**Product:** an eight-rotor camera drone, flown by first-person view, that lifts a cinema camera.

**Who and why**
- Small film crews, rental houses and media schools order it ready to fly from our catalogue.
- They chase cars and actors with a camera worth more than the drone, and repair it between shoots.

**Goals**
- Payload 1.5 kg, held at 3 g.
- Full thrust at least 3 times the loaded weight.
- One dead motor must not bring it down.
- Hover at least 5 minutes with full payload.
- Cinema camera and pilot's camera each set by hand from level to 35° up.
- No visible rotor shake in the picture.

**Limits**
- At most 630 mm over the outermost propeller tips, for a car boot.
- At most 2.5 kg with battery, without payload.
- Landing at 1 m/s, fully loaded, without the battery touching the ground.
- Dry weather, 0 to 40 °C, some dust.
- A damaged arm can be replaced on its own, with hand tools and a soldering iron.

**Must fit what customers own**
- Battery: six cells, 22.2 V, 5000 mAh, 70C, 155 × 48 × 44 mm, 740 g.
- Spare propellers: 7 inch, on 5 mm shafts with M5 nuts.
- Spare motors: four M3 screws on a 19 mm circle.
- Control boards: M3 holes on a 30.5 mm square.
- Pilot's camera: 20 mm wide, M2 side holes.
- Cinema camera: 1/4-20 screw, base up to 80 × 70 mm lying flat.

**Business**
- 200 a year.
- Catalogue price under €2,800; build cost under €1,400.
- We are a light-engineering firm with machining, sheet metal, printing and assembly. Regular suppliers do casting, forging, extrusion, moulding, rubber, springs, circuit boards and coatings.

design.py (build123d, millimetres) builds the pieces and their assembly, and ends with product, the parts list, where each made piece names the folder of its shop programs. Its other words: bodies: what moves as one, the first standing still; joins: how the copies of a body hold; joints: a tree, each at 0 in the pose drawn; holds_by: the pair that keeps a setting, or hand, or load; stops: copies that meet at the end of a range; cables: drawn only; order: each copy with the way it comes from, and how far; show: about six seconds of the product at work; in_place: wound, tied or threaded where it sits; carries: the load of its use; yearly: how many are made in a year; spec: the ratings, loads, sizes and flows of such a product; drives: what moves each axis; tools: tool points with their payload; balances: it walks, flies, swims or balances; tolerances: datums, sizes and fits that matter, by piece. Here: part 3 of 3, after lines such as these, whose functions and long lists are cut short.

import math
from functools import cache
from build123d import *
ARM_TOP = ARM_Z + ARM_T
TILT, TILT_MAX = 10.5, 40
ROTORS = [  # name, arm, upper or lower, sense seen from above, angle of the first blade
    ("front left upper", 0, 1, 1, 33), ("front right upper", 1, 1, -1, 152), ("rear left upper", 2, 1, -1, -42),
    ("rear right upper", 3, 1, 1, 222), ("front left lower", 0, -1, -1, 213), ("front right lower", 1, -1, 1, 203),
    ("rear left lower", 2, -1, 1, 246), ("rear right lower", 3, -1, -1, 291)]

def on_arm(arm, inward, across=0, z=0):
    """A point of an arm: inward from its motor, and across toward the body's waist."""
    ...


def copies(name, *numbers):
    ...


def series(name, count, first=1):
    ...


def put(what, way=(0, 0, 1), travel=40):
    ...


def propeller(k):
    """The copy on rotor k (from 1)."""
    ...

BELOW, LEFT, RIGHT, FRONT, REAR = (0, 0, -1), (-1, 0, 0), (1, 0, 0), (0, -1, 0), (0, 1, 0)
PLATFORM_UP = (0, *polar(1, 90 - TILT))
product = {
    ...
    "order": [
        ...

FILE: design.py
        {"group": "top plate", "steps": [{"put": ["Top plate-1"]}, put(series("Press nut", 2), BELOW)]}, put(["@top plate"]),
        put(series("Top plate screw", 2) + series("Short standoff screw", 2)), put(series("Damper post", 6)),
        put(series("Leg", 4), BELOW), put(series("Leg washer", 8), BELOW, 70), put(series("Leg nut", 8), BELOW, 70),
        {"group": "deck", "steps": [
            {"put": ["Deck-1"]}, put(series("Side plate nut", 4)),
            put(["Front side plate-1", "Rear side plate-1"], LEFT), put(["Front side plate-2", "Rear side plate-2"], RIGHT),
            put(copies("Side plate screw", 1, 3), LEFT), put(copies("Side plate screw", 2, 4), RIGHT)]},
        put(series("Lower damper", 6)), put(["@deck"]), put(series("Upper damper", 6)), put(series("Damper washer", 6)), put(series("Damper screw", 6)),
        {"group": "platform", "steps": [{"put": ["Platform-1"]}, put(series("Platform block", 4), [-v for v in PLATFORM_UP]),
                                        put(series("Platform screw", 8), PLATFORM_UP)]},
        put(["@platform"], travel=80),
        put(copies("Tilt washer", 1, 3), LEFT, 15), put(copies("Tilt washer", 2, 4), RIGHT, 15),
        put(copies("Tilt screw", 1, 3), LEFT, 20), put(copies("Tilt screw", 2, 4), RIGHT, 20),
        put([propeller(k) for k in (1, 2, 3, 4)]), put(series("Propeller nut", 4)),
        put([propeller(k) for k in (5, 6, 7, 8)], BELOW), put(series("Propeller nut", 4, 5), BELOW),
        put(["Battery pad-1"], BELOW, 70), put(["Battery-1"], BELOW, 70), put(["Balance plug-1"], RIGHT, 15),
        {"put": ["Battery strap-1", "Rear battery strap-1"], "in_place": "threaded"}, put(["Battery socket-1"], REAR),
    ],
    "show": [
        {"move": {"platform tilt": TILT_MAX - TILT - 5, "camera tilt": 12}, "seconds": 1.2},
        {"move": {"platform tilt": 0, "camera tilt": 0}, "seconds": 0.8},
        {"move": {name: 2160 for name, *_ in ROTORS}, "seconds": 4, "steady": True},
    ],
    # The loads are the full thrust of a pair of rotors.
    "spec": {"grams": 2050, "volts": 22.2,
             "loads": [{"on": f"Arm-{k + 1}", "newtons": 31, "way": [0, 0, 1], "at": list(on_arm(k, 0, z=ARM_TOP))} for k in (0, 2)]},
}
